We build machine-tending and small assembly cells, and need a compact six-axis industrial arm of our own for them.
It stands upright on a pedestal, indoors and dry, behind guards, and runs two shifts a day.

1. Volume: 400 arms a year.
2. Payload 5 kg; reach 706 mm from the base axis to the wrist centre. It must hold the load level at full stretch.
3. The last three axes must carry load moments of 12, 12 and 7 N m, running or with power off.
4. Speeds from the base outward: 376, 350, 400, 450, 450 and 720°/s.
5. Travel: base ±170°; lower arm 150° forward and 65° back from upright; forearm 190° up and 70° down from square to the lower arm; wrist axes ±190°, ±135° and ±360°. The first three axes need mechanical stops beyond their travel.
6. Return to a taught point within ±0.05 mm.
7. Mass 40 kg at most.
8. To work through machine doors, no part above the base may be wider than 240 mm, and the forearm no wider than 125 mm.
9. The foot must fit a pedestal top 220 mm square, with four M10 threads on a 160 mm square. Outside cables may leave at the rear.
10. Tool face to ISO 9409-1-31.5-4-M5.
11. It runs from our control cabinet: 200 V, 1300 W of rated motor power in all, 24 V brake outputs, one power cable and one signal cable. Axis positions must survive unplugging both.
12. Bring 15 signal cores (30 V, 1 A) and two 6 mm air lines to the forearm, with nothing loose outside the arm on the way.

We machine, fold, weld, paint and assemble in house. Regular suppliers cast, forge, mould, extrude, print and cut gears for us, and we buy in motors, reducers, bearings and connectors.

## Design

**What full stretch asks of the shoulder**

The worst static case is the arm level with 5 kg on it. I take links of 310 and 305 mm, with the shoulder 88 mm ahead of the base axis and the forearm line 40 mm above the elbow axis. Reach is then 88 + 310 + √(305² + 40²) = 706 mm. The tool face lies 80 mm beyond the wrist centre.

With the load centred 44 mm off the tool face, the payload alone puts 5 × 9.81 × 0.742 = 36 N m on J2. The links add about 50 N m by estimate. J2 therefore governs the design, and weight far out on the arm is what I fight.

**A forked arm, because the harness must cross each joint**

Fifteen cores, two air lines and the motor leads have to pass inside. With a one-sided lower arm they would go through J2's reducer, which pushes the motor off the axis and adds a gear stage. I fork the lower arm instead. The right cheek carries the reducer, the left cheek runs on a hollow stub and a bearing, and the harness passes round the motor's tail inside that stub. J3 is forked the same way.

The fork also sets the width. The barrel is 124 mm wide with 3 mm free on each side, and the arm is 210 mm over its covers.

**Where the motors sit**

J3's motor could lie at the elbow. I put it 171 mm down the lower arm and drive J3 by a belt. At the elbow its 1.3 kg would add 1.3 × 9.81 × 0.171 = 2.2 N m to J2, which has no such margin.

An 86 mm motor in line with J6 would lengthen the wrist by about its own length and add some 4 N m of payload moment to J5. Both wrist motors therefore lie across the forearm. J5 is driven by a belt in the right cheek; J6 by a belt in the left cheek, a cross shaft and two mitre gears. Each motor ends 4 mm from the inside of the opposite cover, so its frame must be ordered short. J2's motor, 100 mm long, must be short too: only 21 mm is left between its tail and the arm's cover, and the harness passes there.

**Torque and speed, joint by joint**

All six joints use strain-wave reducers with crossed-roller output bearings. Usable torque is the lesser of the reducer's rating and motor torque × ratio × 0.75.

- **J1:** 400 W, gears of 34 and 62 teeth, then 50:1. It gives 53 N m rated and 151 peak; full speed takes 5714 motor rpm. The motor stands 48 mm off the axis, so the centre is free for the harness.
- **J2:** 400 W, size 25, effectively 101:1. It gives 87 / 204 N m, and turns at 5892 rpm at top speed. A size 32 unit like J1's is 142 mm across and cannot enter the 124 mm barrel; size 25, at 110 mm, leaves 6.5 mm of wall at the rim.
- **J3:** 200 W, 80:1, 38 / 96 N m. It needs about 34 N m at full stretch by estimate.
- **J4:** 100 W, a 24 to 38 tooth belt and a hollow 50:1 reducer, 19 / 44 N m.
- **J5:** 100 W, 80:1, 15 / 29 N m. J4's reducer of the same size is 80 mm across, more than the 78 mm wrist drum. J5's is ordered in a 72 mm ring.
- **J6:** 100 W, a 42 to 40 tooth belt and a 50:1 reducer, 7 / 23 N m, a long-cup set in a 55 mm ring.

The motors add up to 1300 W. J2's wave generator runs in 15 cm³ of oil, because it turns faster than grease allows at that size. The other reducers are greased.

**Castings, mouldings and bar**

The base, turret, lower arm, elbow, forearm and wrist body are sand cast in A356 and machined where they fit. The rooms inside the turret and the elbow are wider than their openings, so a die-casting core could not be drawn out; a sand core is broken out. In return the shapes carry 1.1° of draft from a parting in the middle plane, and 1.5 to 3 mm of stock on machined faces.

The forearm covers are moulded in PC-ABS with 2.5 mm walls, to save weight at the arm's end. One shape fits both sides when turned over, so a single mould makes 800 a year.

Stubs, shafts and the tool flange are turned from C45. Housings that only locate bearings are 6061. The J1 gears are hobbed from tempered 42CrMo4. Flat covers and the motor plates of J3, J5 and J6 are laser cut.

**Keeping the gearing true**

Each reducer at J2, J3 and J5 is centred in a 2 mm recess in the right cheek. The 3 mm fork gap lets the link slide in clear of the reducer's face and then close over it. The reducer alone locates J2 and J3 sideways: each stub's shoulder stays 0.5 mm off its bearing.

At J1 the gears have 0.09 mm of backlash. At the tool face that is 0.09 / 31 / 50 × 786 = 0.046 mm in all, or ±0.023 mm.

The tool flange is centred by the J6 hub's pilot and held by six M3 screws. One 4 mm pin in a radial slot clocks it. If the pin alone took the peak, it would carry 23 / 0.016 = 1440 N, or 114 MPa in shear.

**A harness that twists**

The harness climbs through a 24 mm tube at J1, the two left stubs, and a 17 mm tube at J4. Acetal bushes cover the steel edges at J1 and J3, and a nylon guide on the J2 motor's tail keeps the harness off the turning stub there. J1 twists about 320 mm of free length and J4 about 290 mm, which is 530 and 655° per metre. I therefore use a loose lay of fine cores without a jacket.

A lithium cell behind the connector plate is to feed all six encoders inside the robot; so far the model has its board and wiring. Signal cores end in a connector on the forearm, and the air lines in two push-in ports.

**Stops**

J1's steel dog meets a sleeved post at 102 mm radius. Half the dog's tooth plus the sleeve's radius is 16 mm, or 9°, so contact comes at 171° each way. Urethane bumpers stop J2 rearward and J3 both ways, about 1° past travel. J2 forward ends on a bare cast lug.

**Assembly and service**

The build goes from the base outward: gear case, turret, lower arm, elbow, then the forearm with its wrist fitted. The harness is threaded last, and then the covers close. J1's motor comes out downward through the base's bottom opening once the arm is off its pedestal. J3's and the wrist motors lie behind side covers. A hatch in the turret reaches J2's connector. Replacing the J4 belt means unplugging the harness at the forearm and drawing it back, since it passes inside the belt.

**Check against the brief**

1. Volume: met; the processes suit 400 a year.
2. Reach: met, 706 mm. Payload at full stretch: to be tested. The estimate is 86.7 of 87 N m at J2 with the load centred 44 mm off the tool face. A longer tool there goes past the rating: point 3's 12 N m on J5 adds 12 − 5 × 9.81 × 0.124 = 5.9 N m, for 92.6 at J2 and about 40 at J3. At rest the motors hold that with 92.6 / 101 = 0.92 of their rated 1.27 N m and 40 / 80 = 0.50 of 0.64; J2's 87 N m is its reducer's life rating in motion. Lifting it exceeds the rated torque of both joints, so J2's reducer life and J3's motor heat must still be worked out for the working cycle.
3. Wrist moments: met at J4 and J5, rated 19 and 15 N m. To be tested at J6: its 7 N m leaves nothing spare, and the supplier must confirm that figure for the made-to-order gear set. With power off the brakes hold about 25, 26 and 15 N m.
4. Speeds: within 6000 motor rpm, but not yet shown under load. The motors reach their rated watts at about 3000 rpm (400 / 1.27 = 315 rad/s), and J2 at full stretch and full speed would ask 86.7 × 6.11 / 0.75 = 706 W of its 400. The supplier's torque curves must be checked against the working cycle. When J5 and J6 run flat out together, J5's motion can add 75 rpm at J6's cross shaft. With equal pulleys J6 would drop to about 711°/s, so its motor's pulley has 42 teeth to the shaft's 40: 6000 × 42 / 40 = 6300 rpm, where 6075 are asked.
5. Travel: met. Stops: in place, but missed in strength. The limits that I set in the controller keep the wrist and forearm off the base and turret, and a rolled forearm off the lower arm, and brake the arm before the stops. If that fails, the stops alone must hold the arm at full speed with 5 kg. At J2 the load by itself then brings ½ × 5 × (6.11 × 0.742)² = 51 J, a mean of 51 / 0.0055 = 9300 N even if the two 12 mm bumpers gave their whole height. All three axes must still be sized for that, and J2's forward lug needs a bumper, with the lug set back by the bumper's height to keep the 150°.
6. Repeatability: to be tested; J1's gears take ±0.023 of the ±0.05 mm.
7. Mass: 36 kg is my design figure, against 40; the parts' masses must still be added up to show it.
8. Widths: met at 210 mm for the arm, and at 111 mm for the forearm with its connector on top. Missed when the forearm is rolled: at 45° it is about 148 mm wide across its corners, and at 90° the user plug makes it about 131 mm wide. Question to the buyer: can J4 stay level in a doorway, or do the doors clear 148 mm?
9. Foot: met. It is under 200 mm square on the 160 mm pattern, and the rear box reaches 108 mm behind the axis, within the pedestal's 110 mm; only the connector plate and its sockets overhang.
10. Tool face: met for the bolt pattern, the 40 mm pilot and the 5 mm dowel hole. Missed for the centre bore, which is 12 mm against the standard's 20, because the flange's own screws stand on a 20 mm circle; tools must centre on the pilot. Question to the buyer: does any tool need that bore? If so, the flange's fixing must be laid out anew.
11. Supply: met, at 1300 W. Position memory: open until a cell is chosen that gives the encoders their 0.4 mA for the longest time unplugged.
12. Services inside the arm: met. Harness life over two shifts is to be tested, because the twist is more than jacketed robot cable is rated for.

The short motor frames must also be confirmed before release; longer ones do not fit at J2, J5 and J6. For two shifts a day, the life of all reducers, bearings and belts has yet to be calculated.

Open points, not yet in the model below:
- Release waits for J2's and J3's torque, the motors' torque at speed, the stops, the back-up cell, the life calculations, and the buyer's answers on doors and bore.

design.py (build123d, millimetres) builds the pieces and their assembly, and ends with product, the parts list, where each made piece names the folder of its shop programs. Its other words: bodies: what moves as one, the first standing still; joins: how the copies of a body hold; joints: a tree, each at 0 in the pose drawn; couples: gears, screws, belts and cables; cables: drawn only; order: each copy with the way it comes from, and how far; show: about six seconds of the product at work; stands: false if it is held, hung or bolted down; mounted: what a wall, door or bench holds; yearly: how many are made in a year; spec: the ratings, loads, sizes and flows of such a product; drives: what moves each axis; tools: tool points with their payload; unit: two parts of one bought reducer or screw. Part 1 of 5:

FILE: design.py
"""Six-axis industrial arm: 5 kg payload, 706 mm reach. Its front is -x, its left (harness) side -y, its right (reducer) side +y."""

from collections import namedtuple
from functools import cache
from math import acos, asin, cos, degrees, pi, radians, sin, tan
from types import SimpleNamespace

from build123d import *


UP, DOWN, RIGHT, LEFT, REAR, FRONT = Vector(0, 0, 1), Vector(0, 0, -1), Vector(0, 1, 0), Vector(0, -1, 0), Vector(1, 0, 0), Vector(-1, 0, 0)
CENTRE = Vector(0, 0, 0)

# ---------------------------------------------------------------- axes and pose
SHOULDER_AHEAD, SHOULDER_HEIGHT = 88, 330
ARM_LENGTH, ELBOW_OFFSET, FOREARM_LENGTH, WRIST_LENGTH = 310, 40, 305, 80
TURRET_LEVEL = 200  # the turret's lower rim
POSE = {"J1": 0, "J2": 41, "J3": -61, "J4": 0, "J5": -70, "J6": 0}  # from lower arm upright, forearm and wrist level
TRAVEL = {"J1": (-170, 170), "J2": (-150, 65), "J3": (-70, 190), "J4": (-190, 190), "J5": (-135, 135), "J6": (-360, 360)}

SHOULDER = Vector(-SHOULDER_AHEAD, 0, SHOULDER_HEIGHT - TURRET_LEVEL)  # J2 in the turret
ARM_TIP = UP * ARM_LENGTH  # J3 in the lower arm
ELBOW_PIVOT = DOWN * ELBOW_OFFSET  # J3 in the elbow housing
WRIST_CENTRE = FRONT * FOREARM_LENGTH  # J5 in the forearm
BASE = Location()
TURRET = Pos(0, 0, TURRET_LEVEL)
ARM = TURRET * Pos(SHOULDER) * Rot(0, POSE["J2"], 0)
ELBOW = ARM * Pos(ARM_TIP) * Rot(0, POSE["J3"], 0) * Pos(-ELBOW_PIVOT)
FOREARM = ELBOW * Rot(POSE["J4"], 0, 0)
WRIST = FOREARM * Pos(WRIST_CENTRE) * Rot(0, POSE["J5"] + 90, 0)  # its flange looks along -z

# ---------------------------------------------------------------- shop sizes
DRAFT = tan(radians(1.1))  # sand castings, from the parting at y = 0
STOCK, RIM_STOCK = 3, 1.5  # on machined faces across and along the parting
SLIP, FIT, PRESS, BUSH_PRESS = 0.02, 0.03, 0.04, 0.08  # off a shaft's end and a pilot; onto a pressed tube of steel and of acetal
WIDE_FIT = 0.1  # off a large pilot that centres no gearing
SEAT_GRIP, SEAT_PLAY = 0.015, 0.01  # an outer ring is pressed into N7, or slides in H7
LEAD, RING_LEAD = 0.5, 0.8  # lead-in chamfer of seats, and of those that an O-ring slides into
PITCH = {2.5: 0.45, 3: 0.5, 4: 0.7, 5: 0.8, 6: 1, 8: 1, 10: 1, 12: 1, 14: 1.5, 16: 1, 25: 1}
CLEARANCE = {2.5: 2.9, 3: 3.4, 4: 4.5, 5: 5.5, 6: 6.6}
COUNTERBORE = {3: 6, 4: 8, 5: 10, 6: 11}

# ---------------------------------------------------------------- outer shapes
# Outlines are seen from the side, as circles (x, z, radius) that a line is pulled round; a negative radius is a hollow.
FOOT, FOOT_HEIGHT, FOOT_CORNER, ANCHOR_SQUARE, ANCHOR_HOLE = 195, 20, 16, 160, 12  # four M10 anchors
ANCHOR_SEAT, DOWEL, DOWELS = 22, 8, [Vector(-55, 87), Vector(55, -87)]  # spot faces, and two H7 holes that locate the foot
COLUMN_R, COLUMN_BORE_R, BASE_HEIGHT = 91, 84, TURRET_LEVEL - 1
BOX_HALF, BOX_REAR, BOX_TOP = 58, 108, 188
FRONT_FLAT, FRONT_FLAT_HEIGHT = Vector(3 - COLUMN_R, 0, 170), 28  # sunk in the column, round the grease plug

FORK_GAP = 3  # beside each link in its fork, so that its reducer can pass the rim of its recess
BARREL_R, BARREL_HALF = 62, 62
TURRET_ROWS = [  # height, front, rear, half width, fullness
    (-STOCK, -85, 85, 84, 2), (12, -85, 84, 83, 2), (27, -83, 82, 82, 2), (42, -83, 80, 80, 2.05), (56, -87, 76, 76, 2.2),
    (69, -99, 68, 65, 2.5), (81, -116, 52, 58, 2.9), (92, -124, 26, 55, 3), (101, -124, -6, 52, 3), (108, -120, -38, 48, 3)]
LUG_R, LUG_EDGE, LUG_RISE, LUG_HALF, LUG_BLEND = 107, 9, 23, 33, 8  # the lug in front of the turret
RIM_R = COLUMN_R + 2  # of the turret's machined underside
HATCH, HATCH_TILT, HATCH_SIZE, HATCH_OPENING = Vector(36, 0, 89.5), 21, (46, 80), (38, 60)  # on the turret's back
HATCH_WAY = UP.rotate(Axis.Y, HATCH_TILT)

FORK_HALF, CHEEK_SEAT, CHEEK_FLOOR, ARM_HALF, ARM_COVER_DEPTH = BARREL_HALF + FORK_GAP, 64, 72, 90, 15
ARM_OUTLINE = [(0, 0, 63), (-434, 190, 500), (0, ARM_LENGTH, 54), (-95, 245, -60), (-237, 118, -200)]
SHOULDER_GAP = [(-75, -70, 10), (75, -70, 10), (84, 98, 10), (44, 67, -12), (0, 0, 65), (-14, 83, -17), (-56, 109, 10)]
ELBOW_GAP = [(-52, 132, 6), (8, 159, -37), (42, 180, -20), (88, 160, 10), (80, 372, 10), (-70, 372, 10)]
WEB_HOLLOW = [(-11, 86, 12), (34, 77, 11), (42, 100, 12), (40, 176, 14), (9, 158, 29), (-18, 140, 12), (-18, 104, 12)]
ARM_LUG = [(-45, 53, 6), (-30, 66, 4), (-31, 88, 6)]
ARM_COVER_SCREWS = [(0, -57.5), (-49.5, 30), (-31, 141), (-29.5, 241), (-47, 322), (30, 348), (58, 241), (59.5, 141), (58, 30)]

ELBOW_BOSS_R, ELBOW_FRONT, ELBOW_REAR = 53, -81.5, 50
ELBOW_ROWS = [  # x, bottom, top, half width, fullness
    (ELBOW_FRONT - STOCK, -52, 52, 53, 5), (-70, -54, 52, 53, 5), (-56, -65, 52, 55, 5), (-40, -76, 52, 57, 5), (-22, -81, 52, 58, 5),
    (-3, -82, 52, 58, 5), (16, -82, 52, 58, 5), (35, -80, 50, 57, 5), (ELBOW_REAR + STOCK, -76, 42, 54, 5)]
ELBOW_PAD = (-14, 10, 56.5, 26)  # the flat on its top: from x, to x, height, half width
ELBOW_COVER_ROWS = [(-RIM_STOCK, -77, 44, 55, 5), (9, -75, 36, 54, 5), (19, -72, 25, 52, 5), (28, -68, 12, 49, 4.5), (34, -62, 0, 44, 4), (37, -53, -12, 35, 4)]

FOREARM_REAR, FOREARM_HALF, FOREARM_COVER_DEPTH, FOREARM_TOP = -83, 47, 8.5, 53
WRIST_R, WRIST_HALF, WRIST_SEAT, WRIST_FLOOR = 39, 30, 31, 37
WRIST_FORK_HALF = WRIST_HALF + FORK_GAP
WRIST_GAP = [(-352, -60, 6), (-204, -62, 6), (-226, 0, -14), (-204, 62, 6), (-352, 60, 6)]
FOREARM_HOLLOW = [(-224, 0, 9), (-197, -39, 8), (-102, -39, 8), (-102, 29, 8), (-204, 29, 8)]
FOREARM_WINDOW = [(-222, 0, 8), (-208, -21, 8), (-114, -21, 8), (-114, 21, 8), (-208, 21, 8)]
FINGER_HOLES = {1: [(-169, -22, 7), (-169, -36, 7), (-119, -36, 7), (-119, -22, 7)], -1: [(-206, -19, 7), (-194, -36, 7), (-174, -36, 7), (-174, -19, 7)]}  # by side, to the plugs of J6 and J5
FOREARM_COVER_SCREWS = [(-339, 0), *[(x, s * z) for x, z in ((-288, 36.5), (-209, 47), (-139, 48), (-88.5, 39)) for s in (1, -1)]]
TROUGH_FROM, TROUGH_TO, TROUGH_WIDTH, TROUGH_FLOOR = -176, -74, 34, 42.5  # the user connector lies in it
HOOD_WIDTH, HOOD_HEIGHT, HOOD_LENGTH, HOOD_X, HOOD_FALL, PLUG_TILT, PLUG_HEIGHT = 32, 24, 26, -98, 9, 9, 11.5

WRIST_CHIN, WRIST_FACE, NECK_D = 34, 44, 67
NOSE_ROOT_D, NOSE_D, NOSE_SHOULDER, NOSE_END = 63, 68, 55, 74.5  # it ends behind the tool's pilot
COVER_WALL, MOULDED_WALL, COVER_LUG = 4, 2.5, 4


def forearm_outline(rear):
    corner = FOREARM_TOP - 8
    return [(-FOREARM_LENGTH, 0, WRIST_R), (-200, 150 - FOREARM_TOP, 150), (rear - 8, -corner, 8), (rear - 8, corner, 8), (-200, FOREARM_TOP - 150, 150)]


# ---------------------------------------------------------------- shaping
def plane_at(at, way, across=None):
    return Plane(at, across or (RIGHT if abs(way.X) > 0.5 else REAR).project_to_plane(Plane(CENTRE, z_dir=way)), way)


def on(at, way, across=None):
    """The place of a piece whose z looks along the way."""
    return plane_at(at, way, across).location


def ring(at, way, circle, count, across=None):
    """Points on a bolt circle, half a step off the axes."""
    plane = plane_at(at, way, across)
    return [plane.from_local_coords((circle / 2 * cos(turn), circle / 2 * sin(turn))) for turn in (pi * (2 * k + 1) / count for k in range(count))]


def landing(solid, start, way):
    """Where a line from start meets a cast face, and the normal that looks back at it."""
    at, normal = min(solid.find_intersection_points(Axis(start, way)), key=lambda hit: (hit[0] - start).length)
    return at, normal if normal.dot(way) < 0 else -normal


def wrapped(circles, inset=0):
    """The outline pulled anticlockwise round the circles, inset all round."""
    rings, runs, edges = [(Vector(u, v), r - inset) for u, v, r in circles], [], []
    for (a, ra), (b, rb) in zip(rings, rings[1:] + rings[:1]):
        out = (b - a).normalized().rotate(Axis.Z, -degrees(acos((ra - rb) / (b - a).length)))
        runs.append((a + out * ra, b + out * rb))
    for (start, end), (after, _) in zip(runs, runs[1:] + runs[:1]):
        edges += [Edge.make_line(start, end), Edge.make_tangent_arc(end, end - start, after)]
    return Wire(edges)


def oblong(u0, u1, v0, v1, r):
    return [(u0 + r, v0 + r, r), (u1 - r, v0 + r, r), (u1 - r, v1 - r, r), (u0 + r, v1 - r, r)]


def slab(circles, levels, edge=0, rounded=()):
    """An outline drawn along y through levels (y, inset); the rims at the y's in rounded get the radius edge."""
    path, (y0, in0), (y1, in1) = Plane.XZ * wrapped(circles), levels[0], levels[-1]
    start, inward = path @ 0, (path % 0).cross(RIGHT)
    flank = Wire.make_polygon([start + inward * inset + RIGHT * y for y, inset in [(y0, in0 + 50), *levels, (y1, in1 + 50)]])
    corners = [v for v in flank.vertices() for y in rounded if abs(v.Y - y) < 1e-4 and (Vector(v) - start).dot(inward) < 30]
    flank = Face(flank).fillet_2d(edge, corners) if edge else Face(flank)
    flank = Wire([e for e in flank.edges() if (e.center() - start).dot(inward) < 20])
    wall = Shell.sweep(flank, path)
    lids = [Face(Wire([e for e in wall.edges() if abs(e.center().Y - y) < 1e-4])) for y in (y0, y1)]
    return Solid(Shell([*wall.faces(), *lids])).fix()


def drafted(circles, half, edge=0):
    """An outline drawn out to both sides of the parting, with draft."""
    return slab(circles, [(-half, 0), (0, -half * DRAFT), (half, 0)], edge, (-half, half))


def section(plane, u0, u1, half, fullness):
    """A rounded section, u0 to u1 long and 2 x half wide; fullness 2 is an ellipse. Both halves lean in from the parting."""
    lean, halves = 1.5 * DRAFT, []
    for side in (1, -1):
        points = []
        for turn in (k * pi / 16 for k in range(17)):
            r = (abs(cos(turn)) ** fullness + abs(sin(turn)) ** fullness) ** (-1 / fullness)
            across = half * r * sin(turn)
            points.append(Vector((u0 + u1) / 2 + ((u1 - u0) / 2 - lean * across) * r * cos(turn), side * across))
        ends = [Vector(-lean, way * side) * (half * pi / 16) for way in (1, -1)]
        halves.append(Edge.make_spline(points, ends, parameters=list(range(17)), scale=False))
    return plane * Wire(halves)


def lofted(rows, along, across):
    return Solid.make_loft([section(Plane(along * row[0], across, along), *row[1:]) for row in rows])


def blended(body, boss, r):
    """A boss on a casting, with a fillet round its root."""
    both = (body + boss).solid()
    return both.fillet(r, new_edges(body, boss, combined=both))


def rod(at, way, d, length, end_d=None):
    """A cylinder or cone from a point along a way."""
    return Solid.make_cone(d / 2, end_d / 2, length, plane_at(at, way)) if end_d is not None else Solid.make_cylinder(d / 2, length, plane_at(at, way))


def tray(circles, screws, rim, floor, wall, boss, edge, slope=0.6):
    """The room behind a rim, from y = rim to y = floor, with a boss left standing at each cover screw."""
    way, depth = RIGHT if floor > rim else LEFT, abs(floor - rim)
    room = slab(circles, [(rim, wall), (floor, wall + slope)], edge, (floor,))
    return room.cut(*[rod(Vector(x, rim, z) - way, way, boss, depth + 2, boss + depth / 12) for x, z in screws])


# ---------------------------------------------------------------- skins of the castings, with their machining stock
@cache
def connector_box():
    return drafted(oblong(20, BOX_REAR + STOCK - 1, -12, BOX_TOP, 5), BOX_HALF, 4)


@cache
def base_skin():
    half, top = FOOT / 2, BASE_HEIGHT + STOCK
    with BuildPart() as skin:
        with BuildSketch(Plane.XY.offset(-STOCK)):  # foot
            Polygon((-half, -half), (half, -half), (half * (1 + DRAFT), 0), (half, half), (-half, half), (-half * (1 + DRAFT), 0), align=None)
            fillet(vertices().filter_by(lambda v: abs(v.Y) > 1), FOOT_CORNER)
        extrude(amount=2 * FOOT_HEIGHT)
        add(drafted(oblong(-FOOT, FOOT, -FOOT_HEIGHT, FOOT_HEIGHT, 3), half + 1), mode=Mode.INTERSECT)
        with BuildSketch(Plane.XZ):  # column
            Polygon((0, -STOCK), (COLUMN_R, -STOCK), (COLUMN_R, BASE_HEIGHT - 6), (COLUMN_R - 6, top), (0, top), align=None)
        revolve(axis=Axis.Z)
        add(rod(UP * (FOOT_HEIGHT - 2), UP, 2 * COLUMN_R + 10, 12, 2 * COLUMN_R - 2))  # run-out onto the foot
        add(connector_box())
        split(bisect_by=Plane.XY.offset(-STOCK))
    return skin.part


@cache
def turret_lug():
    with BuildPart() as lug:
        with BuildSketch(Plane.XZ):
            Polygon((70, -STOCK), (COLUMN_R - 1, -STOCK), (COLUMN_R + 1, 0.5), (LUG_R, 0.5), (LUG_R, LUG_EDGE), (78, LUG_RISE), (70, LUG_RISE), align=None)
            fillet(vertices().group_by(Axis.X)[-1].sort_by(Axis.Y)[-1], 4)
        revolve(axis=Axis.Z)
        with BuildSketch(Plane.XY.offset(-2 * STOCK)):  # its flanks run back into the skirt
            Polygon((-LUG_R - 10, 12 - LUG_HALF), (-60, -LUG_HALF - 16), (-60, LUG_HALF + 16), (-LUG_R - 10, LUG_HALF - 12), align=None)
        extrude(amount=2 * LUG_RISE, mode=Mode.INTERSECT)
    return lug.part


def over_hatch(size, low, high, r):
    """A block square to the turret's hatch, between two heights over its face."""
    corners = [HATCH + Vector(x, 0, z).rotate(Axis.Y, HATCH_TILT) for x, z, _ in oblong(-size[0] / 2, size[0] / 2, low, high, r)]
    return drafted([(at.X, at.Z, r) for at in corners], size[1] / 2, r - 1)


@cache
def turret_skin():
    reach = BARREL_HALF + RIM_STOCK
    with BuildPart() as skin:
        with BuildSketch(Plane(SHOULDER, UP, FRONT)):  # shoulder barrel, crowned for draft
            Polygon((0, -reach), (BARREL_R - 0.5, -reach), (BARREL_R - 0.5 + reach * DRAFT, 0), (BARREL_R - 0.5, reach), (0, reach), align=None)
        revolve(axis=Axis(SHOULDER, RIGHT))
        add(blended(lofted(TURRET_ROWS, UP, REAR), turret_lug(), LUG_BLEND))  # skirt and neck
        add(over_hatch([side + 1 for side in HATCH_SIZE], -22, RIM_STOCK + 1, 4))
    return skin.part


@cache
def arm_skin():
    return drafted(ARM_OUTLINE, ARM_HALF + RIM_STOCK)


def hub_pad(seat, gear):
    """Cast on the inside of a right cheek, for its reducer's recess."""
    return rod(seat + LEFT * (HUB_RECESS + RIM_STOCK), RIGHT, gear.hub + 7, 7, gear.hub + 11)


@cache
def arm_gaps():
    """The two forks; a pad for each reducer stands into them from the right cheek, and two bosses for bumpers from the web."""
    j2, j3 = hub_pad(J2_HUB, J2_GEAR), hub_pad(J3_HUB, J3_GEAR)
    bosses = [rod(at, -up, 15, 10, 20) for at, up in WEB_BOSSES]
    return [drafted(SHOULDER_GAP, FORK_HALF, 1.5).cut(j2), drafted(ELBOW_GAP, FORK_HALF, 5).cut(j3, *bosses)]


@cache
def arm_lug():
    """The lug at the root of the left cheek."""
    return slab(ARM_LUG, [(-84, 0.6), (-54, 0)], 2, (-84, -54))


@cache
def elbow_hull():
    return lofted(ELBOW_ROWS, REAR, UP)


@cache
def elbow_skin():
    reach = BARREL_HALF + RIM_STOCK
    with BuildPart() as skin:
        with BuildSketch(Plane(ELBOW_PIVOT, UP, FRONT)):  # J3 barrel
            Polygon((0, -reach), (ELBOW_BOSS_R, -reach), (ELBOW_BOSS_R + reach * DRAFT, 0), (ELBOW_BOSS_R, reach), (0, reach), align=None)
        revolve(axis=Axis(ELBOW_PIVOT, RIGHT))
        front, rear, top, half = ELBOW_PAD
        add(blended(elbow_hull(), drafted(oblong(front, rear, top - 10, top, 2.5), half, 1.5), 2))
        split(bisect_by=Plane.YZ.offset(ELBOW_REAR + STOCK - 0.2), keep=Keep.BOTTOM)
    return skin.part


@cache
def forearm_skin():
    return drafted(forearm_outline(FOREARM_REAR + STOCK), FOREARM_HALF + RIM_STOCK)


@cache
def forearm_gap():
    return drafted(WRIST_GAP, WRIST_FORK_HALF, 2).cut(hub_pad(J5_HUB, J5_GEAR))


@cache
def wrist_skin():
    reach, low = WRIST_HALF + RIM_STOCK, WRIST_FACE + STOCK
    with BuildPart() as skin:
        add(rod(DOWN * low, UP, NECK_D, low - 5))  # neck
        Box(4 * WRIST_R, 2 * reach, 4 * WRIST_R, mode=Mode.INTERSECT)
        with BuildSketch(Plane(CENTRE, DOWN, REAR)):  # drum
            Polygon((0, -reach), (WRIST_R - 0.5, -reach), (WRIST_R - 0.5 + reach * DRAFT, 0), (WRIST_R - 0.5, reach), (0, reach), align=None)
        revolve(axis=Axis.Y)
        add(drafted(oblong(-WRIST_CHIN, 0, -low - 8, -5, 3), reach))  # chin
        split(bisect_by=Plane.XY.offset(-low))
    return skin.part


def cover_form(circles, screws, depth, edge, slope, boss, side=1, wall=COVER_WALL, stock=RIM_STOCK):
    """The outside and the hollow of a side cover as it leaves its mould: its rim at y = 0, its crown at y = side x depth."""
    return (slab(circles, [(-side * stock, 0), (side * depth, slope)], edge, (side * depth,)),
            tray(circles, screws, -side * (stock + 1), side * (depth - wall), wall, boss, edge - wall, 0.7 * slope))


@cache
def arm_cover_form(side):
    """The left cover, over the harness, has a boss for its earth lug."""
    outside, hollow = cover_form(ARM_OUTLINE, ARM_COVER_SCREWS, ARM_COVER_DEPTH, 10, 2.5, 17, side)
    return outside, hollow if side > 0 else hollow - rod(COVER_EARTH + RIGHT * RIM_STOCK, LEFT, 10, 10, 11)


@cache
def forearm_cover_form():
    return cover_form(forearm_outline(FOREARM_REAR), FOREARM_COVER_SCREWS, FOREARM_COVER_DEPTH, 6, 0.25, 12, wall=MOULDED_WALL, stock=0)


@cache
def elbow_cover_skin():
    return lofted(ELBOW_COVER_ROWS, REAR, UP)


# ---------------------------------------------------------------- bought drive units
# Hat-shaped strain-wave reducers on crossed rollers. hub: the circular spline, which stands out of the outer ring by nose; mouth: its bore
# Diameters and bolt circles are the catalogue's, but the J5 and J6 gear sets are ordered in slim outer rings that fit the wrist.
# The lengths are estimates, and the teeth are not drawn
Reducer = namedtuple("Reducer", "size ratio od ring_pcd count hub hub_pcd hub_count thread length nose mouth cam")
J1_GEAR = Reducer(32, 50, 142, 132, 12, 110, 99, 12, 5, 28, 4, 83, 8)
J2_GEAR = Reducer(25, 100, 110, 102, 12, 85, 77, 16, 4, 34, 12, 65, 9)
J3_GEAR = Reducer(20, 80, 90, 84, 12, 70, 62, 16, 3, 26, 7, 52, 7)
J4_GEAR = Reducer(17, 50, 80, 74, 12, 60, 54, 16, 3, 26, 7, 45, 6)
J5_GEAR = Reducer(17, 80, 72, 66, 8, 59, 52, 12, 3, 18.5, 5.5, 45, 6)
J6_GEAR = Reducer(14, 50, 55, 49, 6, 41, 20, 6, 3, 32, 4, 37, 6)  # a cup unit: here hub is the output
J6_CUP = 21  # the long cup of the high-torque gear set, from its mouth to its diaphragm
J6_RING = [(REAR * (J6_GEAR.ring_pcd / 2)).rotate(Axis.Z, end + turn) for end in (0, 180) for turn in (-30, 0, 30)]  # its screws keep clear of the J5 reducer
CORD, GROOVE, GROOVE_WIDTH = 1.5, 1.2, 2  # the O-rings in the hats' brims and on the pilots: 20% squeeze, 74% fill
FACE_RINGS = {32: (87, 1.5), 25: (66.5, 1.3), 20: (53.5, 1), 17: (45.6, 0.8), 14: (37.5, 0.6)}  # bore and cord, inside each circular spline's screws
BRIM_RINGS, BRIM_LAND = {32: 110, 25: 85, 20: 70, 17: 55}, 4  # the brim's bore is so much less than its ring
WAVE_GAP = 0.6  # behind the floating bearing of a hollow wave generator, for its wave washer
PILOT_RING, STEM_RING = 3, 28  # where the grooves lie: from a reducer's face, and from the wrist centre
CAM_DEPTH = 1.5  # of every wave generator, behind its reducer's input face
HUB_RECESS = 2  # H7; it centres the h6 outside of each hat's circular spline

# AC servos with standard flanges, built short for the robot: brake and encoder sit on the rotor's own shaft, whose end is ordered to length.
# General-purpose braked servos are longer and do not fit at J2, J5 and J6. stator, brake and length are measured back from the flange's face
Motor = namedtuple("Motor", "square flange pilot pcd hole shaft reach shoulder tap stator brake length")
MOTOR_400 = Motor(60, 7, 50, 70, 4.5, 14, 30, 9.5, 5, 52, 78, 100)
MOTOR_200 = Motor(60, 7, 50, 70, 4.5, 14, 21.5, 8, 4, 38, 64, 86)
MOTOR_100 = Motor(40, 4, 30, 46, 3.4, 8, 10, 4.5, 3, 46, 68, 86)
KEY, KEY_TOP, SOCKET_HEIGHT = 5, 9, 6  # DIN 6885 key on a 14 shaft; the motors' plugs
SHAFT_THREAD = {5: 10, 4: 17, 3: 6}  # depth in a motor shaft's end
FLAT = {6: 2.5, 8: 3.3, 25: 11.8}  # from a shaft's axis to its driving flat


class Bearing(namedtuple("Bearing", "bore od width grip")):
    """One ring is pressed and the other slides. grip: of a pressed inner ring on its k5 journal; without it the outer ring is the pressed one."""
    seat = property(lambda self: self.od + (SEAT_PLAY if self.grip else -SEAT_GRIP))
    journal = property(lambda self: self.bore + (self.grip or -SLIP))


B688, B6902, B6805, B6807 = Bearing(8, 16, 5, 0.002), Bearing(15, 28, 7, 0.003), Bearing(25, 37, 7, 0.005), Bearing(35, 47, 7, 0.006)
B6808, B6810, B6816 = Bearing(40, 52, 7, 0.006), Bearing(50, 65, 7, 0), Bearing(80, 100, 10, 0)

BELT_PITCH, BELT_LAND = 3, 0.38  # HTD 3M; the land lies inside the pitch line
Belt = namedtuple("Belt", "teeth width driven driver")
J3_BELT, J4_BELT, J5_BELT, J6_BELT = Belt(150, 9, 36, 36), Belt(56, 6, 38, 24), Belt(98, 6, 24, 24), Belt(145, 6, 40, 42)  # the J5 motor's tail lies inside the last
WIDE_PULLEY, NARROW_PULLEY, PULLEY_HUB, PULLEY_WEB = 14, 9.1, 0.5, 6  # lengths from the shoulder that they sit against
J1_MODULE, PINION_TEETH, WHEEL_TEETH, BACKLASH = 1, 34, 62, 0.045  # off each gear: the centres may close by 0.12, and the play at full reach is 0.02 each way
MITRE_TEETH, MITRE_BACK, MITRE_WEB, MITRE_BORE = 20, 16, 8, 6  # module 1; from the cones' apex


def pitch_radius(teeth):
    return teeth * BELT_PITCH / (2 * pi)


def centres(belt):
    """The distance of the pulleys at which the belt is taut."""
    free, step = BELT_PITCH * (belt.teeth - (belt.driven + belt.driver) / 2), pitch_radius(belt.driven - belt.driver)
    return (free + (free**2 - 8 * step**2) ** 0.5) / 4


# ---------------------------------------------------------------- inner layout, each in its link's frame
# base
COVER_D, COVER_RECESS, COVER_SHEET, COVER_PCD = 188, 4.5, 2, 178
CASE_D, CASE_FLANGE_D, CASE_PCD, CASE_BOTTOM, CASE_SEAT, CASE_FLANGE, J1_FACE = 142, 163, 153, 150, 178, 8, 194
CASE_LAND, CASE_STEP = 140, 166  # below the grease ducts its seat is narrower, so the lower O-ring passes them untouched
CASE_RINGS = [(CASE_LAND, 163), (CASE_D, 175)]  # bore and level of the O-rings below and above the ducts
J1_DECK, J1_SHAFT_REACH, J1_SHAFT_D, TUBE_SEAL = 8, 35, 38, 40
PINION_AT = FRONT * (J1_MODULE * (PINION_TEETH + WHEEL_TEETH) / 2)
J1_PLATE, J1_PLATE_THIN, J1_PLATE_BORE, J1_SPIGOT, PINION_HOLE, PINION_ROOF = 18, 7, 28, 6, 38, 5
J1_PLATE_SCREWS = [[Vector(x, y) for y in (42, -42)] for x in (0, 24)]  # the long and the short pair, from the motor's axis
J1_MOTOR = PINION_AT + UP * (CASE_BOTTOM - J1_PLATE)
PINION_START, PINION_LENGTH, PINION_FACE, PINION_HUB, PINION_SEAT, GASKET = 10, 37, 12, 25, 28, 0.5
PINION_NOSE = (22.5, 3.5)  # the hub's lead-in for its lip seal, to DIN 3760: end diameter, length
PINION_SOCKET = MOTOR_400.reach - PINION_START + GASKET
PINION_KEYWAY, KEYWAY_RELIEF = 17.5, (20, 4)  # the groove that the slotting tool runs out into: diameter, width
WHEEL_LENGTH, WHEEL_FACE, WHEEL_HUB, WHEEL_PCD = 27.5, 10, 56, 47
PANEL, PANEL_HALF, PANEL_LOW, PANEL_HIGH = 3, 54, 22, 172  # the connector plate; its points are (y, z)
PANEL_SCREWS = [(y, z) for y in (-48, 48) for z in (28, 97, 166)]
Socket = namedtuple("Socket", "at shell square key")  # power and signal differ in shell, key and gender, so their cables cannot be crossed
MAIN_SOCKETS = [Socket((-20, 57), 36, 33, 0), Socket((23, 57), 28, 27, 110)]
USER_SOCKET, AIR_UNIONS, EARTH = (-26, 94), [(10, 94), (30, 94)], (-6, 101)
SOCKET_FLANGE, SOCKET_TAIL, USER_TAIL, AIR_TUBE = 3, 14, 6, 6
LUG_SHEET, LUG_BARREL, LUG_REACH = 0.8, 4.4, 14  # the earth lug
CLAMP_D, CLIP_D, ELBOW_CLIP_D, CLIP_BAND, CLIP_REACH = 18, 16, 15, 2, 17  # lined P-clips, each a little under its close-packed bundle: at J1, J2 and J3
CLAMP_POST, CLAMP_STANDOFF = Vector(19, 36, CASE_BOTTOM), 35  # the base's clamp hangs from the gear case
EARTH_PAD, EARTH_HEEL = Vector(86, 0, 42), 33  # cast on the box's floor; the top of the heel that joins it to the rear wall and feeds it
PINION_CORD, PINION_LEAD = 1, 1.4  # the motor plate's O-ring lies in the chamfer of the pinion's hole
J1_PORTS, J1_DUCT = [(FRONT_FLAT, FRONT), (Vector(0, COLUMN_R, FRONT_FLAT.Z), RIGHT)], 5  # grease goes in at the pinion and out beside the wheel
# The J1 stop: a steel dog and a steel post, each let into its casting. They meet on the post's urethane sleeve 1 degree past each end of travel.
STOP_POST, POST_FOOT, POST_SPAN, POST_D, SLEEVE_D, STOP_HEIGHT = Vector(102, 0, BOX_TOP - 8), (16, 52, 9.5), 34, 14, 20, 9
STOP_DOG, DOG_FOOT, DOG_SPAN, DOG_TOOTH = Vector(-93, 0, 6), (22, 42, 6), 28, (11, 12)
DOG_SCREWS = [Vector(4, side * DOG_SPAN / 2) for side in (1, -1)]
# Zero is found with a 5 mm key pushed through two slots that meet across J1, J4 and J6, and with a 4 mm pin through the left cheek at J2, J3 and J5.
ZERO_KEY, ZERO_PIN, ZERO_HOLES = 5, 4, {"J2": UP * 56, "J3": FRONT * 42, "J5": REAR * 34.5}
STANDOFF_STUD = {3: PANEL, 4: 8}
BOARD_SIZE, BOARD_THICK, BOARD_HOLES, BOARD_LEVEL, BOARD_STANDOFF = (72, 44), 1.6, [(x, y) for x in (-31.5, 31.5) for y in (-17.5, 17.5)], 131, 8
BOARD_PLUGS, CELL_HOLDER = [(9 * (k - 2.5), -17) for k in range(6)], [(-8.5, 9), (8.5, 9)]  # a plug for each encoder

# turret
J1_SEAT, TURRET_FLOOR = J1_FACE + J1_GEAR.length - TURRET_LEVEL, 40
Tube = namedtuple("Tube", "outside bore end free pressed")  # end: the pressed end's diameter; then the two lengths
Bush = namedtuple("Bush", "seat bore length flange lip")  # acetal, wherever the harness leaves a steel bore
J1_TUBE, J1_BUSH = Tube(28, 24, 27, 86, 10), Bush(24.6, 22, 8, 27.5, 3)
J2_FLANGE, J2_SEAL, SEAL_BOSS, OIL_PLUGS = 10, (25, 35), (45, 20), (-24, 24)  # seal: shaft, outside; its boss: diameter, height
J2_LEDGE, LEDGE_BORE = CHEEK_SEAT - J2_GEAR.length - J2_FLANGE, 88
HATCH_SCREWS = [Vector(x, y) for x in (-12, 12) for y in (-35, 35)]
TURRET_POST, TURRET_STANDOFF, TURRET_BOSS, J2_SOCKET = Vector(25, 25, TURRET_FLOOR), 15, Vector(25, -9, TURRET_FLOOR + 4), Vector(38, -24, TURRET_FLOOR)  # all under the hatch
LEAD_SOCKET, SOCKET_TAB = (18, 12, 14), (14, 2)  # the J2 motor's flying socket; its tab's reach and thickness
# The J2 guide stands on the motor's brake. The harness passes the brake inside it, fanned out in one layer, and is tied in its throat just short of the axis.
# The throat aims at the lower arm in mid travel, so the free length only bends, by 110 degrees at most to either side.
FAN_R, GUIDE_WAY = 31.7, UP.rotate(Axis.Y, -45)
GUIDE_D, GUIDE_WALL, GUIDE_SKIRT, GUIDE_FOOT, GUIDE_PCD, GUIDE_THREAD = 73.6, 1.5, 8, 4, 49, 7.5
GUIDE_DECK = MOTOR_400.length - MOTOR_400.brake + 2  # its top, over the encoder's cap
THROAT, HORN_R = Vector(-9, 0, GUIDE_DECK + 0.5 + CLIP_D / 2), 15  # round a horn the air tubes keep three diameters
GUIDE_TONGUE, GUIDE_TIE = (5, 8), 3.6  # length and height; the tie's width

# lower arm
CHEEK_WALL, CAP_FLANGE = CHEEK_FLOOR - CHEEK_SEAT, 4
Stub = namedtuple("Stub", "bearing bore pilot flange pcd count")
FLOAT = 0.5  # each fork is located by its reducer alone: the far pin's shoulder stays off its bearing
J2_STUB, J3_STUB = Stub(B6816, 75, 85, 102, 94, 6), Stub(B6810, 44, 54, 73, 64, 4)
J3_BUSH = Bush(J3_STUB.bore, 41, 22, 50, 2)
J3_LINE = DOWN.rotate(Axis.Y, -5)  # from J3 to its motor
J3_MOTOR = ARM_TIP + J3_LINE * centres(J3_BELT) + RIGHT * CHEEK_FLOOR
J3_PLATE, J3_PLATE_SPAN, SLOT_TRAVEL = 8, 100, 3
J3_PULLEY = CHEEK_FLOOR + MOTOR_200.shoulder
CAM_BORE, CAM_PCD, CAM_FLANGE = {20: 20, 17: 11, 14: 11}, {20: 27, 17: 17, 14: 17}, 3  # by reducer size
HOUSING_PORTS = {"J3": [Vector(0, y, CHEEK_WALL + CAP_FLANGE) for y in (-21.5, 21.5)], "J5": [Vector(-17, 0, WRIST_FLOOR - WRIST_SEAT + 2)]}  # for grease, clear of the belts
CLIP_PAD = 6  # it lifts the harness off the cheek's floor
ARM_CLIPS = [Vector(10, -CHEEK_FLOOR - CLIP_PAD, z) for z in (188, 222)]
LINER, LINER_SHEET = [(0, 0, 38), (24, 100, 20), (10, 172, 24)], 0.5  # in the left cover, where the harness sweeps

# elbow housing and forearm
J4_SEAT = FOREARM_REAR - 2  # the floor of the recess that centres the reducer
J4_FACE, J4_WALL, J4_FEET, SMALL_PLATE = J4_SEAT + J4_GEAR.length, -50, 16, 4
J4_MOTOR = Vector(J4_WALL + J4_FEET + SMALL_PLATE, 0, -centres(J4_BELT))
J4_SLOTS, BELT_WAY = [Vector(-11, y) for y in (-25, 25)], 37  # in the motor's plate, whose x is up
J4_PORT_X, J4_DUCT_R = -94, 24  # grease goes in and out under the forearm's covers
J4_PULLEY = J4_MOTOR.X - MOTOR_100.shoulder
J4_TUBE, TUBE_COLLAR, TONGUE = Tube(20, 17, 20, 64, 6), 1.5, 5  # the harness is tied to the tongue at its front end
J4_TUBE_SEAT = REAR * (J4_SEAT - B6805.width - WAVE_GAP - TUBE_COLLAR)
PULLEY_NUT_D, PULLEY_NUT_LENGTH, NUT_SLOT, NUT_RELIEF = 28, 3.5, (4, 1.5), (23.4, 2)  # M25x1, at 15 N m with thread locker; its slots' width and depth; diameter and width of the shaft's relief
CLIP_STANDOFF = 50
ELBOW_CLIP, ELBOW_CLIP_WAY = Vector(J4_WALL + CLIP_STANDOFF, -15.5, 9.5), UP.rotate(Axis.X, 30)  # the way to its screw
ELBOW_POST = ELBOW_CLIP + ELBOW_CLIP_WAY * CLIP_REACH + FRONT * CLIP_STANDOFF
J3_SEAT, J3_WALL = CHEEK_SEAT - J3_GEAR.length, 6
ELBOW_COVER_SCREWS = [Vector(0, y, z) for y in (-41, 41) for z in (22, -62)]
WRIST_PULLEY, WRIST_PLATE_SPAN, PLATE_BOSS = WRIST_FLOOR + MOTOR_100.shoulder, 74, 14
J5_MOTOR, J6_MOTOR = (WRIST_CENTRE + REAR * centres(belt) + side * WRIST_FLOOR for belt, side in ((J5_BELT, RIGHT), (J6_BELT, LEFT)))
AIR_PORTS, AIR_PORT_D, AIR_PORT_LENGTH = [Vector(-124, y, FOREARM_TOP) for y in (-24, 24)], 10, 25
TUBE_GRIP = 12  # how far a tube goes into each end of an air port
HOOD_FOOT = Vector(HOOD_X, 0, TROUGH_FLOOR)
HOOD_HOLE, HOOD_HOLE_D = HOOD_FOOT + FRONT * 3, 13
HOOD_SCREWS = [Vector(5, y, 0) for y in (-11.5, 11.5)]
PLUG_WAY = FRONT.rotate(Axis.Y, PLUG_TILT)
PLUG_AT = Vector(PLUG_HEIGHT * tan(radians(PLUG_TILT)) - HOOD_LENGTH / 2, 0, PLUG_HEIGHT)  # in the hood

# wrist
J5_SEAT, GEAR_ROOM = WRIST_SEAT - J5_GEAR.length, 22.5
TRUNNION_SEAT, TRUNNION_PCD, TRUNNION_LIP, TRUNNION_GRIP = 25, 31, 41, 13
NOSE_SEAT, NOSE_SPIGOT, NOSE_FLOOR = WRIST_FACE - 5, 57.6, 2  # the nose is let into the wrist body, to make room for the long cup
J6_FACE = NOSE_SEAT + NOSE_FLOOR
WRIST_PLUGS, J6_DUCTS, J6_EXHAUST = (-8, 8), (-15.5, 15.5), Vector(NECK_D / 2, -7, -32)  # the left plug feeds J6 down the front duct; the right one the mitre gears and J5
J6_INPUT = WRIST * Rot(0, 0, POSE["J5"] + 90)
FLANGE_THICK = WRIST_LENGTH - J6_FACE - J6_GEAR.length
TOOL_PILOT, TOOL_PCD, TOOL_BORE, TOOL_DOWEL, FLANGE_GRIP = 40, 31.5, 12, 5, 3.5  # bolt pattern of ISO 9409-1-31.5-4-M5
# The hub's pilot centres the flange. One pin, pressed to the floor of its hole in the hub, clocks and drives it by the flanks of a radial slot
DRIVE_PIN, DRIVE_PIN_LENGTH, DRIVE_PIN_DEPTH, DRIVE_PIN_GRIP = 4, 10, 6, 0.02
DRIVE_PIN_AT = (REAR * 16).rotate(Axis.Z, 70)  # between the flange's holes, and clear of the driver at the reducer's screws
DRIVE_SLOT = (DRIVE_PIN + 1, DRIVE_PIN + 0.04, 1.7)  # length, width, corner radius
BEARING_PAIRS = {  # the bearings of each small shaft, and their outer faces along their housing's axis
    "J3": (B6902, -1, J3_PULLEY - CHEEK_SEAT), "J5": (B688, -1, WRIST_PULLEY - WRIST_SEAT), "Cross": (B688, TRUNNION_SEAT, WRIST_PULLEY), "J6": (B688, MITRE_BACK, J6_FACE + 1)}
INDEX_SIZE, INDEX_SHEET, INDEX_SPAN, INDEX_AT = (42, 12), 1, 25, Vector(0.5 - WRIST_CHIN, 0, -32)

# stops and earthing
WEB_BOSSES = [(Vector(34, y, 204), UP.rotate(Axis.Y, 11)) for y in (-20, 20)]
COVER_EARTH = Vector(44, -4, 152)  # in the left arm cover
EARTHS = {  # the earth lugs, each on bare metal: its link and frame, its point, the way its face looks, the way of its barrel
    "plate": ("base", BASE, Vector(BOX_REAR, *EARTH), FRONT, DOWN),
    "supply": ("base", BASE, EARTH_PAD + LEFT * 6, REAR, LEFT),
    "base": ("base", BASE, EARTH_PAD + RIGHT * 6, REAR, RIGHT),
    "turret": ("turret", TURRET, TURRET_BOSS, HATCH_WAY, RIGHT),
    "arm": ("arm", ARM, Vector(46, -CHEEK_FLOOR, 205), LEFT, UP),
    "arm cover": ("arm", ARM, COVER_EARTH + LEFT * ARM_HALF, RIGHT, UP),
    "elbow": ("elbow", ELBOW, Vector(ELBOW_REAR, -42, -28), REAR, UP),
    "forearm": ("forearm", FOREARM, Vector(-115, -WRIST_FLOOR, -38), LEFT, UP),
}


@cache
def bumper_seats():
    """Point and normal of the bumpers, in pairs, each met about 1 degree past the travel: J2 rearward, J3 rearward and forward"""
    shoulder, elbow = arm_gaps()
    return [*[landing(shoulder, Vector(64, y, 73), FRONT) for y in (-20, 20)], *WEB_BOSSES, *[landing(elbow, Vector(-35, y, 168), REAR) for y in (-20, 20)]]


@cache
def plug_seats():
    """Point and normal of the plug on the elbow's shoulder, through which the J4 belt's tension is tried, and of the two grease plugs in the wrist's drum."""
    return [landing(elbow_hull(), Vector(-28, -80, 66), Vector(0, 4, -3)), *[(Vector(0.2 - WRIST_R, y, 0), FRONT) for y in WRIST_PLUGS]]


# ---------------------------------------------------------------- screws
# points: where the threads begin; up: the way the heads look; grip: what is clamped; under: what lies under each head, lowest first
# The screws of the reducers and the tool flange are class 12.9 in zinc flake, tightened to 2, 4.5 and 9 N m (M3, M4, M5).
# All but the covers' screws and the earth screws go in with thread locker.
Screws = namedtuple("Screws", "body frame points up d length grip head under", defaults=("Cap screw", ()))
WASHERS = {"Washer M4": (4.3, 9, 0.8), "Heavy washer M4": (4.3, 12, 1.6), "Disc spring M3": (3.2, 6, 0.3), "Disc spring M4": (4.2, 8, 0.4), "Disc spring M5": (5.2, 10, 0.5),
           "End washer M3": (3.2, 9, 0.8), "End washer M4": (4.3, 20, 1.5), "Bonded seal M5": (5.2, 9, 1)}


def outer_screws(body, frame, gear, face, inward, length, more=0):
    grip = gear.length - gear.nose + more
    return Screws(body, frame, ring(face + inward * (gear.length + more), inward, gear.ring_pcd, gear.count), -inward, gear.thread, length, grip)


def hub_screws(body, frame, gear, face, inward, length, grip):
    return Screws(body, frame, ring(face, inward, gear.hub_pcd, gear.hub_count), -inward, gear.thread, length, grip)


def cam_screws(body, frame, gear, face, inward, across=None):
    return Screws(body, frame, ring(face + inward * (CAM_DEPTH + gear.cam), inward, CAM_PCD[gear.size], 4, across), inward, 3, 8, CAM_FLANGE)


def motor_screws(body, frame, motor, face, way, length, across=None, count=4, under=()):
    return Screws(body, frame, ring(face, way, motor.pcd, 4, across)[:count], -way, int(motor.hole), length, motor.flange, under=under)


def pulley_screw(body, frame, shoulder, way, motor):
    """The end screw that draws a pulley against its shoulder."""
    end = [shoulder + way * (motor.reach - motor.shoulder)]
    if motor is MOTOR_100:
        return Screws(body, frame, end, way, 3, 6, 0.5, "Button screw", ("End washer M3", "Disc spring M3"))
    return Screws(body, frame, end, way, 4, 18, 0.5, under=("End washer M4", "Disc spring M4"))


def on_panel(points, out=0):
    return [Vector(BOX_REAR + out, y, z) for y, z in points]


def on_side(points, y):
    return [Vector(x, y, z) for x, z in points]


SOCKET_SCREWS = [(y + a * square / 2, z + b * square / 2) for (y, z), _, square, _ in MAIN_SOCKETS for a in (-1, 1) for b in (-1, 1)]
BOARD_POSTS = [(y, BOARD_LEVEL + z) for y, z in BOARD_HOLES]
J2_HUB, J3_HUB, J4_HUB, J5_HUB = RIGHT * CHEEK_SEAT, ARM_TIP + RIGHT * CHEEK_SEAT, REAR * J4_FACE, WRIST_CENTRE + RIGHT * WRIST_SEAT
J2_MOTOR = SHOULDER + RIGHT * J2_LEDGE
J2_GUIDE = J2_MOTOR + LEFT * MOTOR_400.brake
J1_HUB_SCREWS = hub_screws("base", BASE, J1_GEAR, UP * J1_FACE, UP, 16, J1_DECK)
OVER_PINION = [at for at in J1_HUB_SCREWS.points if (at - PINION_AT - UP * J1_FACE).length < PINION_HOLE / 2]  # their heads lie in the grease
SCREWS = {
    "bottom cover": Screws("base", BASE, ring(UP * COVER_RECESS, DOWN, COVER_PCD, 6), DOWN, 4, 10, COVER_SHEET, "Button screw"),
    "connector plate": Screws("base", BASE, on_panel(PANEL_SCREWS), REAR, 4, 10, PANEL, "Button screw"),
    "sockets": Screws("base", BASE, on_panel(SOCKET_SCREWS, PANEL), REAR, 3, 6, SOCKET_FLANGE, "Button screw"),
    **{f"{name} earth": Screws(link, frame, [at], up, 4, 5 if name == "plate" else 8, LUG_SHEET, "Button screw", ("Washer M4", "Disc spring M4")) for name, (link, frame, at, up, _) in EARTHS.items()},
    "stop post": Screws("base", BASE, ring(STOP_POST, UP, POST_SPAN, 2), UP, 6, 16, POST_FOOT[2] - 6),
    "stop dog": Screws("turret", TURRET, [STOP_DOG + at for at in DOG_SCREWS], DOWN, 6, 12, DOG_FOOT[2] - 3.3, "Button screw"),
    "turret clamp": Screws("turret", TURRET, [TURRET_POST + UP * TURRET_STANDOFF], UP, 4, 8, CLIP_BAND),
    "J2 socket": Screws("turret", TURRET, [J2_SOCKET], UP, 4, 8, SOCKET_TAB[1]),
    "turret cover": Screws("turret", TURRET, [HATCH + at.rotate(Axis.Y, HATCH_TILT) for at in HATCH_SCREWS], HATCH_WAY, 4, 8, COVER_SHEET, "Button screw"),
    "clamp": Screws("base", BASE, [CLAMP_POST + DOWN * CLAMP_STANDOFF], DOWN, 4, 8, CLIP_BAND),
    "board": Screws("base", BASE, on_panel(BOARD_POSTS, -BOARD_STANDOFF), FRONT, 3, 6, BOARD_THICK, "Button screw"),
    "gear case": Screws("base", BASE, ring(UP * CASE_SEAT, UP, CASE_PCD, 8), UP, 5, 16, CASE_FLANGE),
    "J1 hub": J1_HUB_SCREWS._replace(points=[at for at in J1_HUB_SCREWS.points if at not in OVER_PINION]),
    "J1 hub over pinion": J1_HUB_SCREWS._replace(points=OVER_PINION, under=("Bonded seal M5",)),
    "J1 ring": outer_screws("turret", TURRET, J1_GEAR, UP * (J1_FACE - TURRET_LEVEL), UP, 35),
    "J1 wheel": Screws("J1 input", BASE, ring(UP * (J1_FACE + CAM_DEPTH), UP, WHEEL_PCD, 4), UP, 4, 16, J1_GEAR.cam),
    "J1 motor": motor_screws("base", BASE, MOTOR_400, J1_MOTOR, UP, 14),

    "J1 plate long": Screws("base", BASE, [PINION_AT + UP * CASE_BOTTOM + p for p in J1_PLATE_SCREWS[0]], DOWN, 4, 25, J1_PLATE, under=("Disc spring M4",)),
    "J1 plate short": Screws("base", BASE, [PINION_AT + UP * CASE_BOTTOM + p for p in J1_PLATE_SCREWS[1]], DOWN, 4, 14, J1_PLATE_THIN, under=("Disc spring M4",)),
    "J1 pinion": Screws("J1 rotor", BASE, [J1_MOTOR + UP * MOTOR_400.reach], UP, 5, 16, PINION_SEAT - PINION_SOCKET + GASKET, under=("Disc spring M5",)),
    "J2 motor": motor_screws("turret", TURRET, MOTOR_400, J2_MOTOR, RIGHT, 12),
    "J2 cam": Screws("J2 rotor", TURRET, [J2_MOTOR + RIGHT * MOTOR_400.reach], RIGHT, 5, 14, 6, under=("Disc spring M5",)),
    "J2 ring": outer_screws("turret", TURRET, J2_GEAR, SHOULDER + J2_HUB, LEFT, 40, J2_FLANGE),
    "J2 hub": hub_screws("arm", ARM, J2_GEAR, J2_HUB, LEFT, 18, CHEEK_WALL + CAP_FLANGE),
    "J2 stub": Screws("arm", ARM, ring(LEFT * CHEEK_FLOOR, LEFT, J2_STUB.pcd, J2_STUB.count), LEFT, 4, 10, CAP_FLANGE, "Button screw"),
    "J2 guide": Screws("turret", TURRET, ring(J2_GUIDE, LEFT, GUIDE_PCD, 2, GUIDE_WAY), LEFT, 3, 10, GUIDE_FOOT),
    "J3 stub": Screws("arm", ARM, ring(ARM_TIP + LEFT * CHEEK_FLOOR, LEFT, J3_STUB.pcd, J3_STUB.count), LEFT, 4, 10, CAP_FLANGE),
    "J3 hub": hub_screws("arm", ARM, J3_GEAR, J3_HUB, LEFT, 18, CHEEK_WALL + CAP_FLANGE),
    "J3 ring": outer_screws("elbow", ELBOW, J3_GEAR, ELBOW_PIVOT + J2_HUB, LEFT, 25),
    "J3 cam": cam_screws("J3 input", ARM, J3_GEAR, J3_HUB, LEFT, J3_LINE),
    "J3 motor": motor_screws("arm", ARM, MOTOR_200, J3_MOTOR, RIGHT, 16, J3_LINE, 3, ("Washer M4", "Disc spring M4")),
    "J3 plate": Screws("arm", ARM, [J3_MOTOR + J3_LINE * (s * J3_PLATE_SPAN / 2) for s in (1, -1)], RIGHT, 4, 16, J3_PLATE, under=("Heavy washer M4",)),
    "J3 driver": pulley_screw("J3 rotor", ARM, J3_MOTOR + RIGHT * MOTOR_200.shoulder, RIGHT, MOTOR_200),
    "J3 driven": pulley_screw("J3 input", ARM, ARM_TIP + RIGHT * J3_PULLEY, RIGHT, MOTOR_200),
    "clips": Screws("arm", ARM, [at + REAR * CLIP_REACH for at in ARM_CLIPS], LEFT, 4, 8, CLIP_BAND),
    "left arm cover": Screws("arm", ARM, on_side(ARM_COVER_SCREWS, -ARM_HALF), LEFT, 4, 10, COVER_LUG),
    "right arm cover": Screws("arm", ARM, on_side(ARM_COVER_SCREWS, ARM_HALF), RIGHT, 4, 10, COVER_LUG),
    "J4 hub": hub_screws("elbow", ELBOW, J4_GEAR, J4_HUB, FRONT, 14, J4_WALL - J4_FACE),
    "J4 ring": outer_screws("forearm", FOREARM, J4_GEAR, J4_HUB, FRONT, 25),
    "J4 motor": motor_screws("elbow", ELBOW, MOTOR_100, J4_MOTOR, FRONT, 8),
    "J4 plate": Screws("elbow", ELBOW, [Vector(J4_WALL, at.Y, J4_MOTOR.Z + at.X) for at in J4_SLOTS], REAR, 4, 30, J4_FEET + SMALL_PLATE, under=("Washer M4",)),
    "J4 driver": pulley_screw("J4 rotor", ELBOW, J4_MOTOR + FRONT * MOTOR_100.shoulder, FRONT, MOTOR_100),
    "elbow clip": Screws("elbow", ELBOW, [ELBOW_CLIP + ELBOW_CLIP_WAY * CLIP_REACH], REAR, 4, 8, CLIP_BAND),
    "elbow cover": Screws("elbow", ELBOW, [REAR * ELBOW_REAR + at for at in ELBOW_COVER_SCREWS], REAR, 3, 10, COVER_LUG + 1),
    "hood": Screws("forearm", FOREARM, [HOOD_FOOT + at for at in HOOD_SCREWS], UP, 3, 20, 14.5),
    "J5 hub": hub_screws("forearm", FOREARM, J5_GEAR, J5_HUB, LEFT, 14, WRIST_FLOOR - WRIST_SEAT + 2),
    "J5 ring": outer_screws("wrist", WRIST, J5_GEAR, RIGHT * WRIST_SEAT, LEFT, 18),
    "J5 cam": cam_screws("J5 input", FOREARM, J5_GEAR, J5_HUB, LEFT),
    "J5 motor": motor_screws("forearm", FOREARM, MOTOR_100, J5_MOTOR, RIGHT, 8),
    "J6 motor": motor_screws("forearm", FOREARM, MOTOR_100, J6_MOTOR, LEFT, 8),
    "J5 plate": Screws("forearm", FOREARM, ring(J5_MOTOR, RIGHT, WRIST_PLATE_SPAN, 2), RIGHT, 4, 12, SMALL_PLATE, under=("Washer M4",)),
    "J6 plate": Screws("forearm", FOREARM, ring(J6_MOTOR, LEFT, WRIST_PLATE_SPAN, 2), LEFT, 4, 12, SMALL_PLATE, under=("Washer M4",)),
    "J5 driver": pulley_screw("J5 rotor", FOREARM, J5_MOTOR + RIGHT * MOTOR_100.shoulder, RIGHT, MOTOR_100),
    "J6 driver": pulley_screw("J6 rotor", FOREARM, J6_MOTOR + LEFT * MOTOR_100.shoulder, LEFT, MOTOR_100),
    "J5 driven": pulley_screw("J5 input", FOREARM, WRIST_CENTRE + RIGHT * WRIST_PULLEY, RIGHT, MOTOR_100),
    "J6 driven": pulley_screw("J6 cross shaft", FOREARM, WRIST_CENTRE + LEFT * WRIST_PULLEY, LEFT, MOTOR_100),
    "left forearm cover": Screws("forearm", FOREARM, on_side(FOREARM_COVER_SCREWS, -FOREARM_HALF), LEFT, 3, 8, COVER_LUG - 1),
    "right forearm cover": Screws("forearm", FOREARM, on_side(FOREARM_COVER_SCREWS, FOREARM_HALF), RIGHT, 3, 8, COVER_LUG - 1),
    "trunnion": Screws("wrist", WRIST, ring(LEFT * TRUNNION_SEAT, LEFT, TRUNNION_PCD, 4), LEFT, 3, 18, TRUNNION_GRIP),
    "cross mitre": Screws("J6 cross shaft", WRIST, [LEFT * (MITRE_WEB + 0.5)], RIGHT, 3, 6, 0.5, "Button screw", ("End washer M3", "Disc spring M3")),
    "input mitre": Screws("J6 input", WRIST, [DOWN * (MITRE_WEB + 0.5)], UP, 3, 6, 0.5, "Button screw", ("End washer M3", "Disc spring M3")),
    "J6 cam": cam_screws("J6 input", J6_INPUT, J6_GEAR, DOWN * J6_FACE, DOWN),
    "J6 ring": Screws("wrist", WRIST, [DOWN * NOSE_SEAT + at for at in J6_RING], DOWN, 3, 35, NOSE_FLOOR + J6_GEAR.length - J6_GEAR.nose),
    "flange": Screws("flange", WRIST, ring(DOWN * (WRIST_LENGTH - FLANGE_THICK), DOWN, J6_GEAR.hub_pcd, J6_GEAR.hub_count), DOWN, 3, 8, FLANGE_GRIP),
    "index plate": Screws("wrist", WRIST, ring(INDEX_AT, FRONT, INDEX_SPAN, 2, UP), FRONT, 2.5, 5, INDEX_SHEET, "Button screw"),
}


# ---------------------------------------------------------------- machined features
# Each works on the part that is being built. up is the way its face looks; points lie on that face.
FEATURES = []  # as they are cut, for the shop's programs


def feature(kind, solids, mode=Mode.SUBTRACT, **sizes):
    FEATURES.append(SimpleNamespace(kind=kind, **sizes))
    add(solids, mode=mode)


def faced(at, up):
    feature("face", rod(at, up, 1000, 20), points=[at], up=up)


def bored(at, up, d, depth, cored=0, fit=False, lead=LEAD, over=1):
    """A round recess; cored is what the casting leaves open, and a fit has a lead-in, which runs out so far over the face."""
    tools = [rod(at + up * 2, -up, d, depth + 2), *[rod(at + up * over, -up, d + 2 * (lead + over), lead + over + 0.2, d - 0.4)] * fit]
    feature("bore", tools, points=[at], up=up, d=d, depth=depth, cored=cored, fit=fit, lead=lead)


def back_faced(at, up, d, through, fit=False):
    """A pad or a recess on the far side of a wall, cut through the wall's bore."""
    feature("back face", rod(at, -up, d, RIM_STOCK + 1), points=[at], up=up, d=d, through=through, fit=fit)


def hub_seat(seat, gear, wall):
    """In a right cheek: the recess that centres the reducer, and the bore of its cap or input housing."""
    bored(seat + RIGHT * wall, RIGHT, gear.mouth, wall + HUB_RECESS + 2, fit=True)
    back_faced(seat + LEFT * HUB_RECESS, RIGHT, gear.hub + 11, gear.mouth)
    back_faced(seat, RIGHT, gear.hub, gear.mouth, fit=True)


def pocket(at, up, along, length, width, r, depth):
    """A rectangular recess with its floor at the point."""
    floor = Face(plane_at(at, up, along) * wrapped(oblong(-length / 2, length / 2, -width / 2, width / 2, r)))
    feature("pocket", Solid.extrude(floor, up * depth), points=[at], up=up, along=along, length=length, width=width, r=r, depth=depth)


def drilled(points, up, d, depth, kind="drill"):
    """Holes: "drill" goes through or stops at its depth, "counterbore" has a flat floor, "ream" is H7."""
    core = [rod(at, -up, d - 0.2, depth + 2) for at in points if kind == "ream"]
    feature(kind, [rod(at + up, -up, d, depth + 1 + bool(core)) for at in points] + core, points=points, up=up, d=d, depth=depth)


def tapped(points, up, d, depth, through=False):
    core = [] if through else [rod(at, -up, d - PITCH[d], depth + 2 * PITCH[d]) for at in points]
    feature("tap", [rod(at + up, -up, d, depth + 1 + through) for at in points] + core, points=points, up=up, d=d, depth=depth, through=through)


def tapped_for(name, wall=0, shift=CENTRE):
    """The threads of a set of screws: blind, or through a wall."""
    screws = SCREWS[name]
    inside = screws.length - screws.grip - sum(WASHERS[washer][2] for washer in screws.under)
    tapped([at + shift for at in screws.points], screws.up, screws.d, wall or inside + 1.6 * PITCH[screws.d], bool(wall))


def cleared_for(name, wall, shift=CENTRE):
    screws = SCREWS[name]
    drilled([at + shift + screws.up * wall for at in screws.points], screws.up, CLEARANCE[screws.d], wall + RIM_STOCK)


def spigot(top, d, depth, reach):
    """A round boss that is left standing when all else within reach is milled down."""
    feature("spigot", rod(top, DOWN, reach, depth) - rod(top, DOWN, d, depth), points=[top], up=UP, d=d, depth=depth, reach=reach)


def ported(points, up, d, duct, depth):
    """Grease ports: the thread ends on a narrower duct, so that the plug cannot be run in."""
    tapped(points, up, d, min(d, 7) + 2 * PITCH[d])
    drilled(points, up, duct, depth)


def zero_slot(end, up, out, depth):
    """For the zero key: its floor begins at the point and runs out over an edge."""
    pocket(end + out * 8, up, out, 16, ZERO_KEY, 2.2, depth)


def earth_seat(name, wall=0):
    """A bare flat for a lug, with its thread."""
    _, _, at, up, way = EARTHS[name]
    pocket(at + way * 5, up, way, 24, 12, 5.5, RIM_STOCK + 1)
    tapped_for(f"{name} earth", wall)
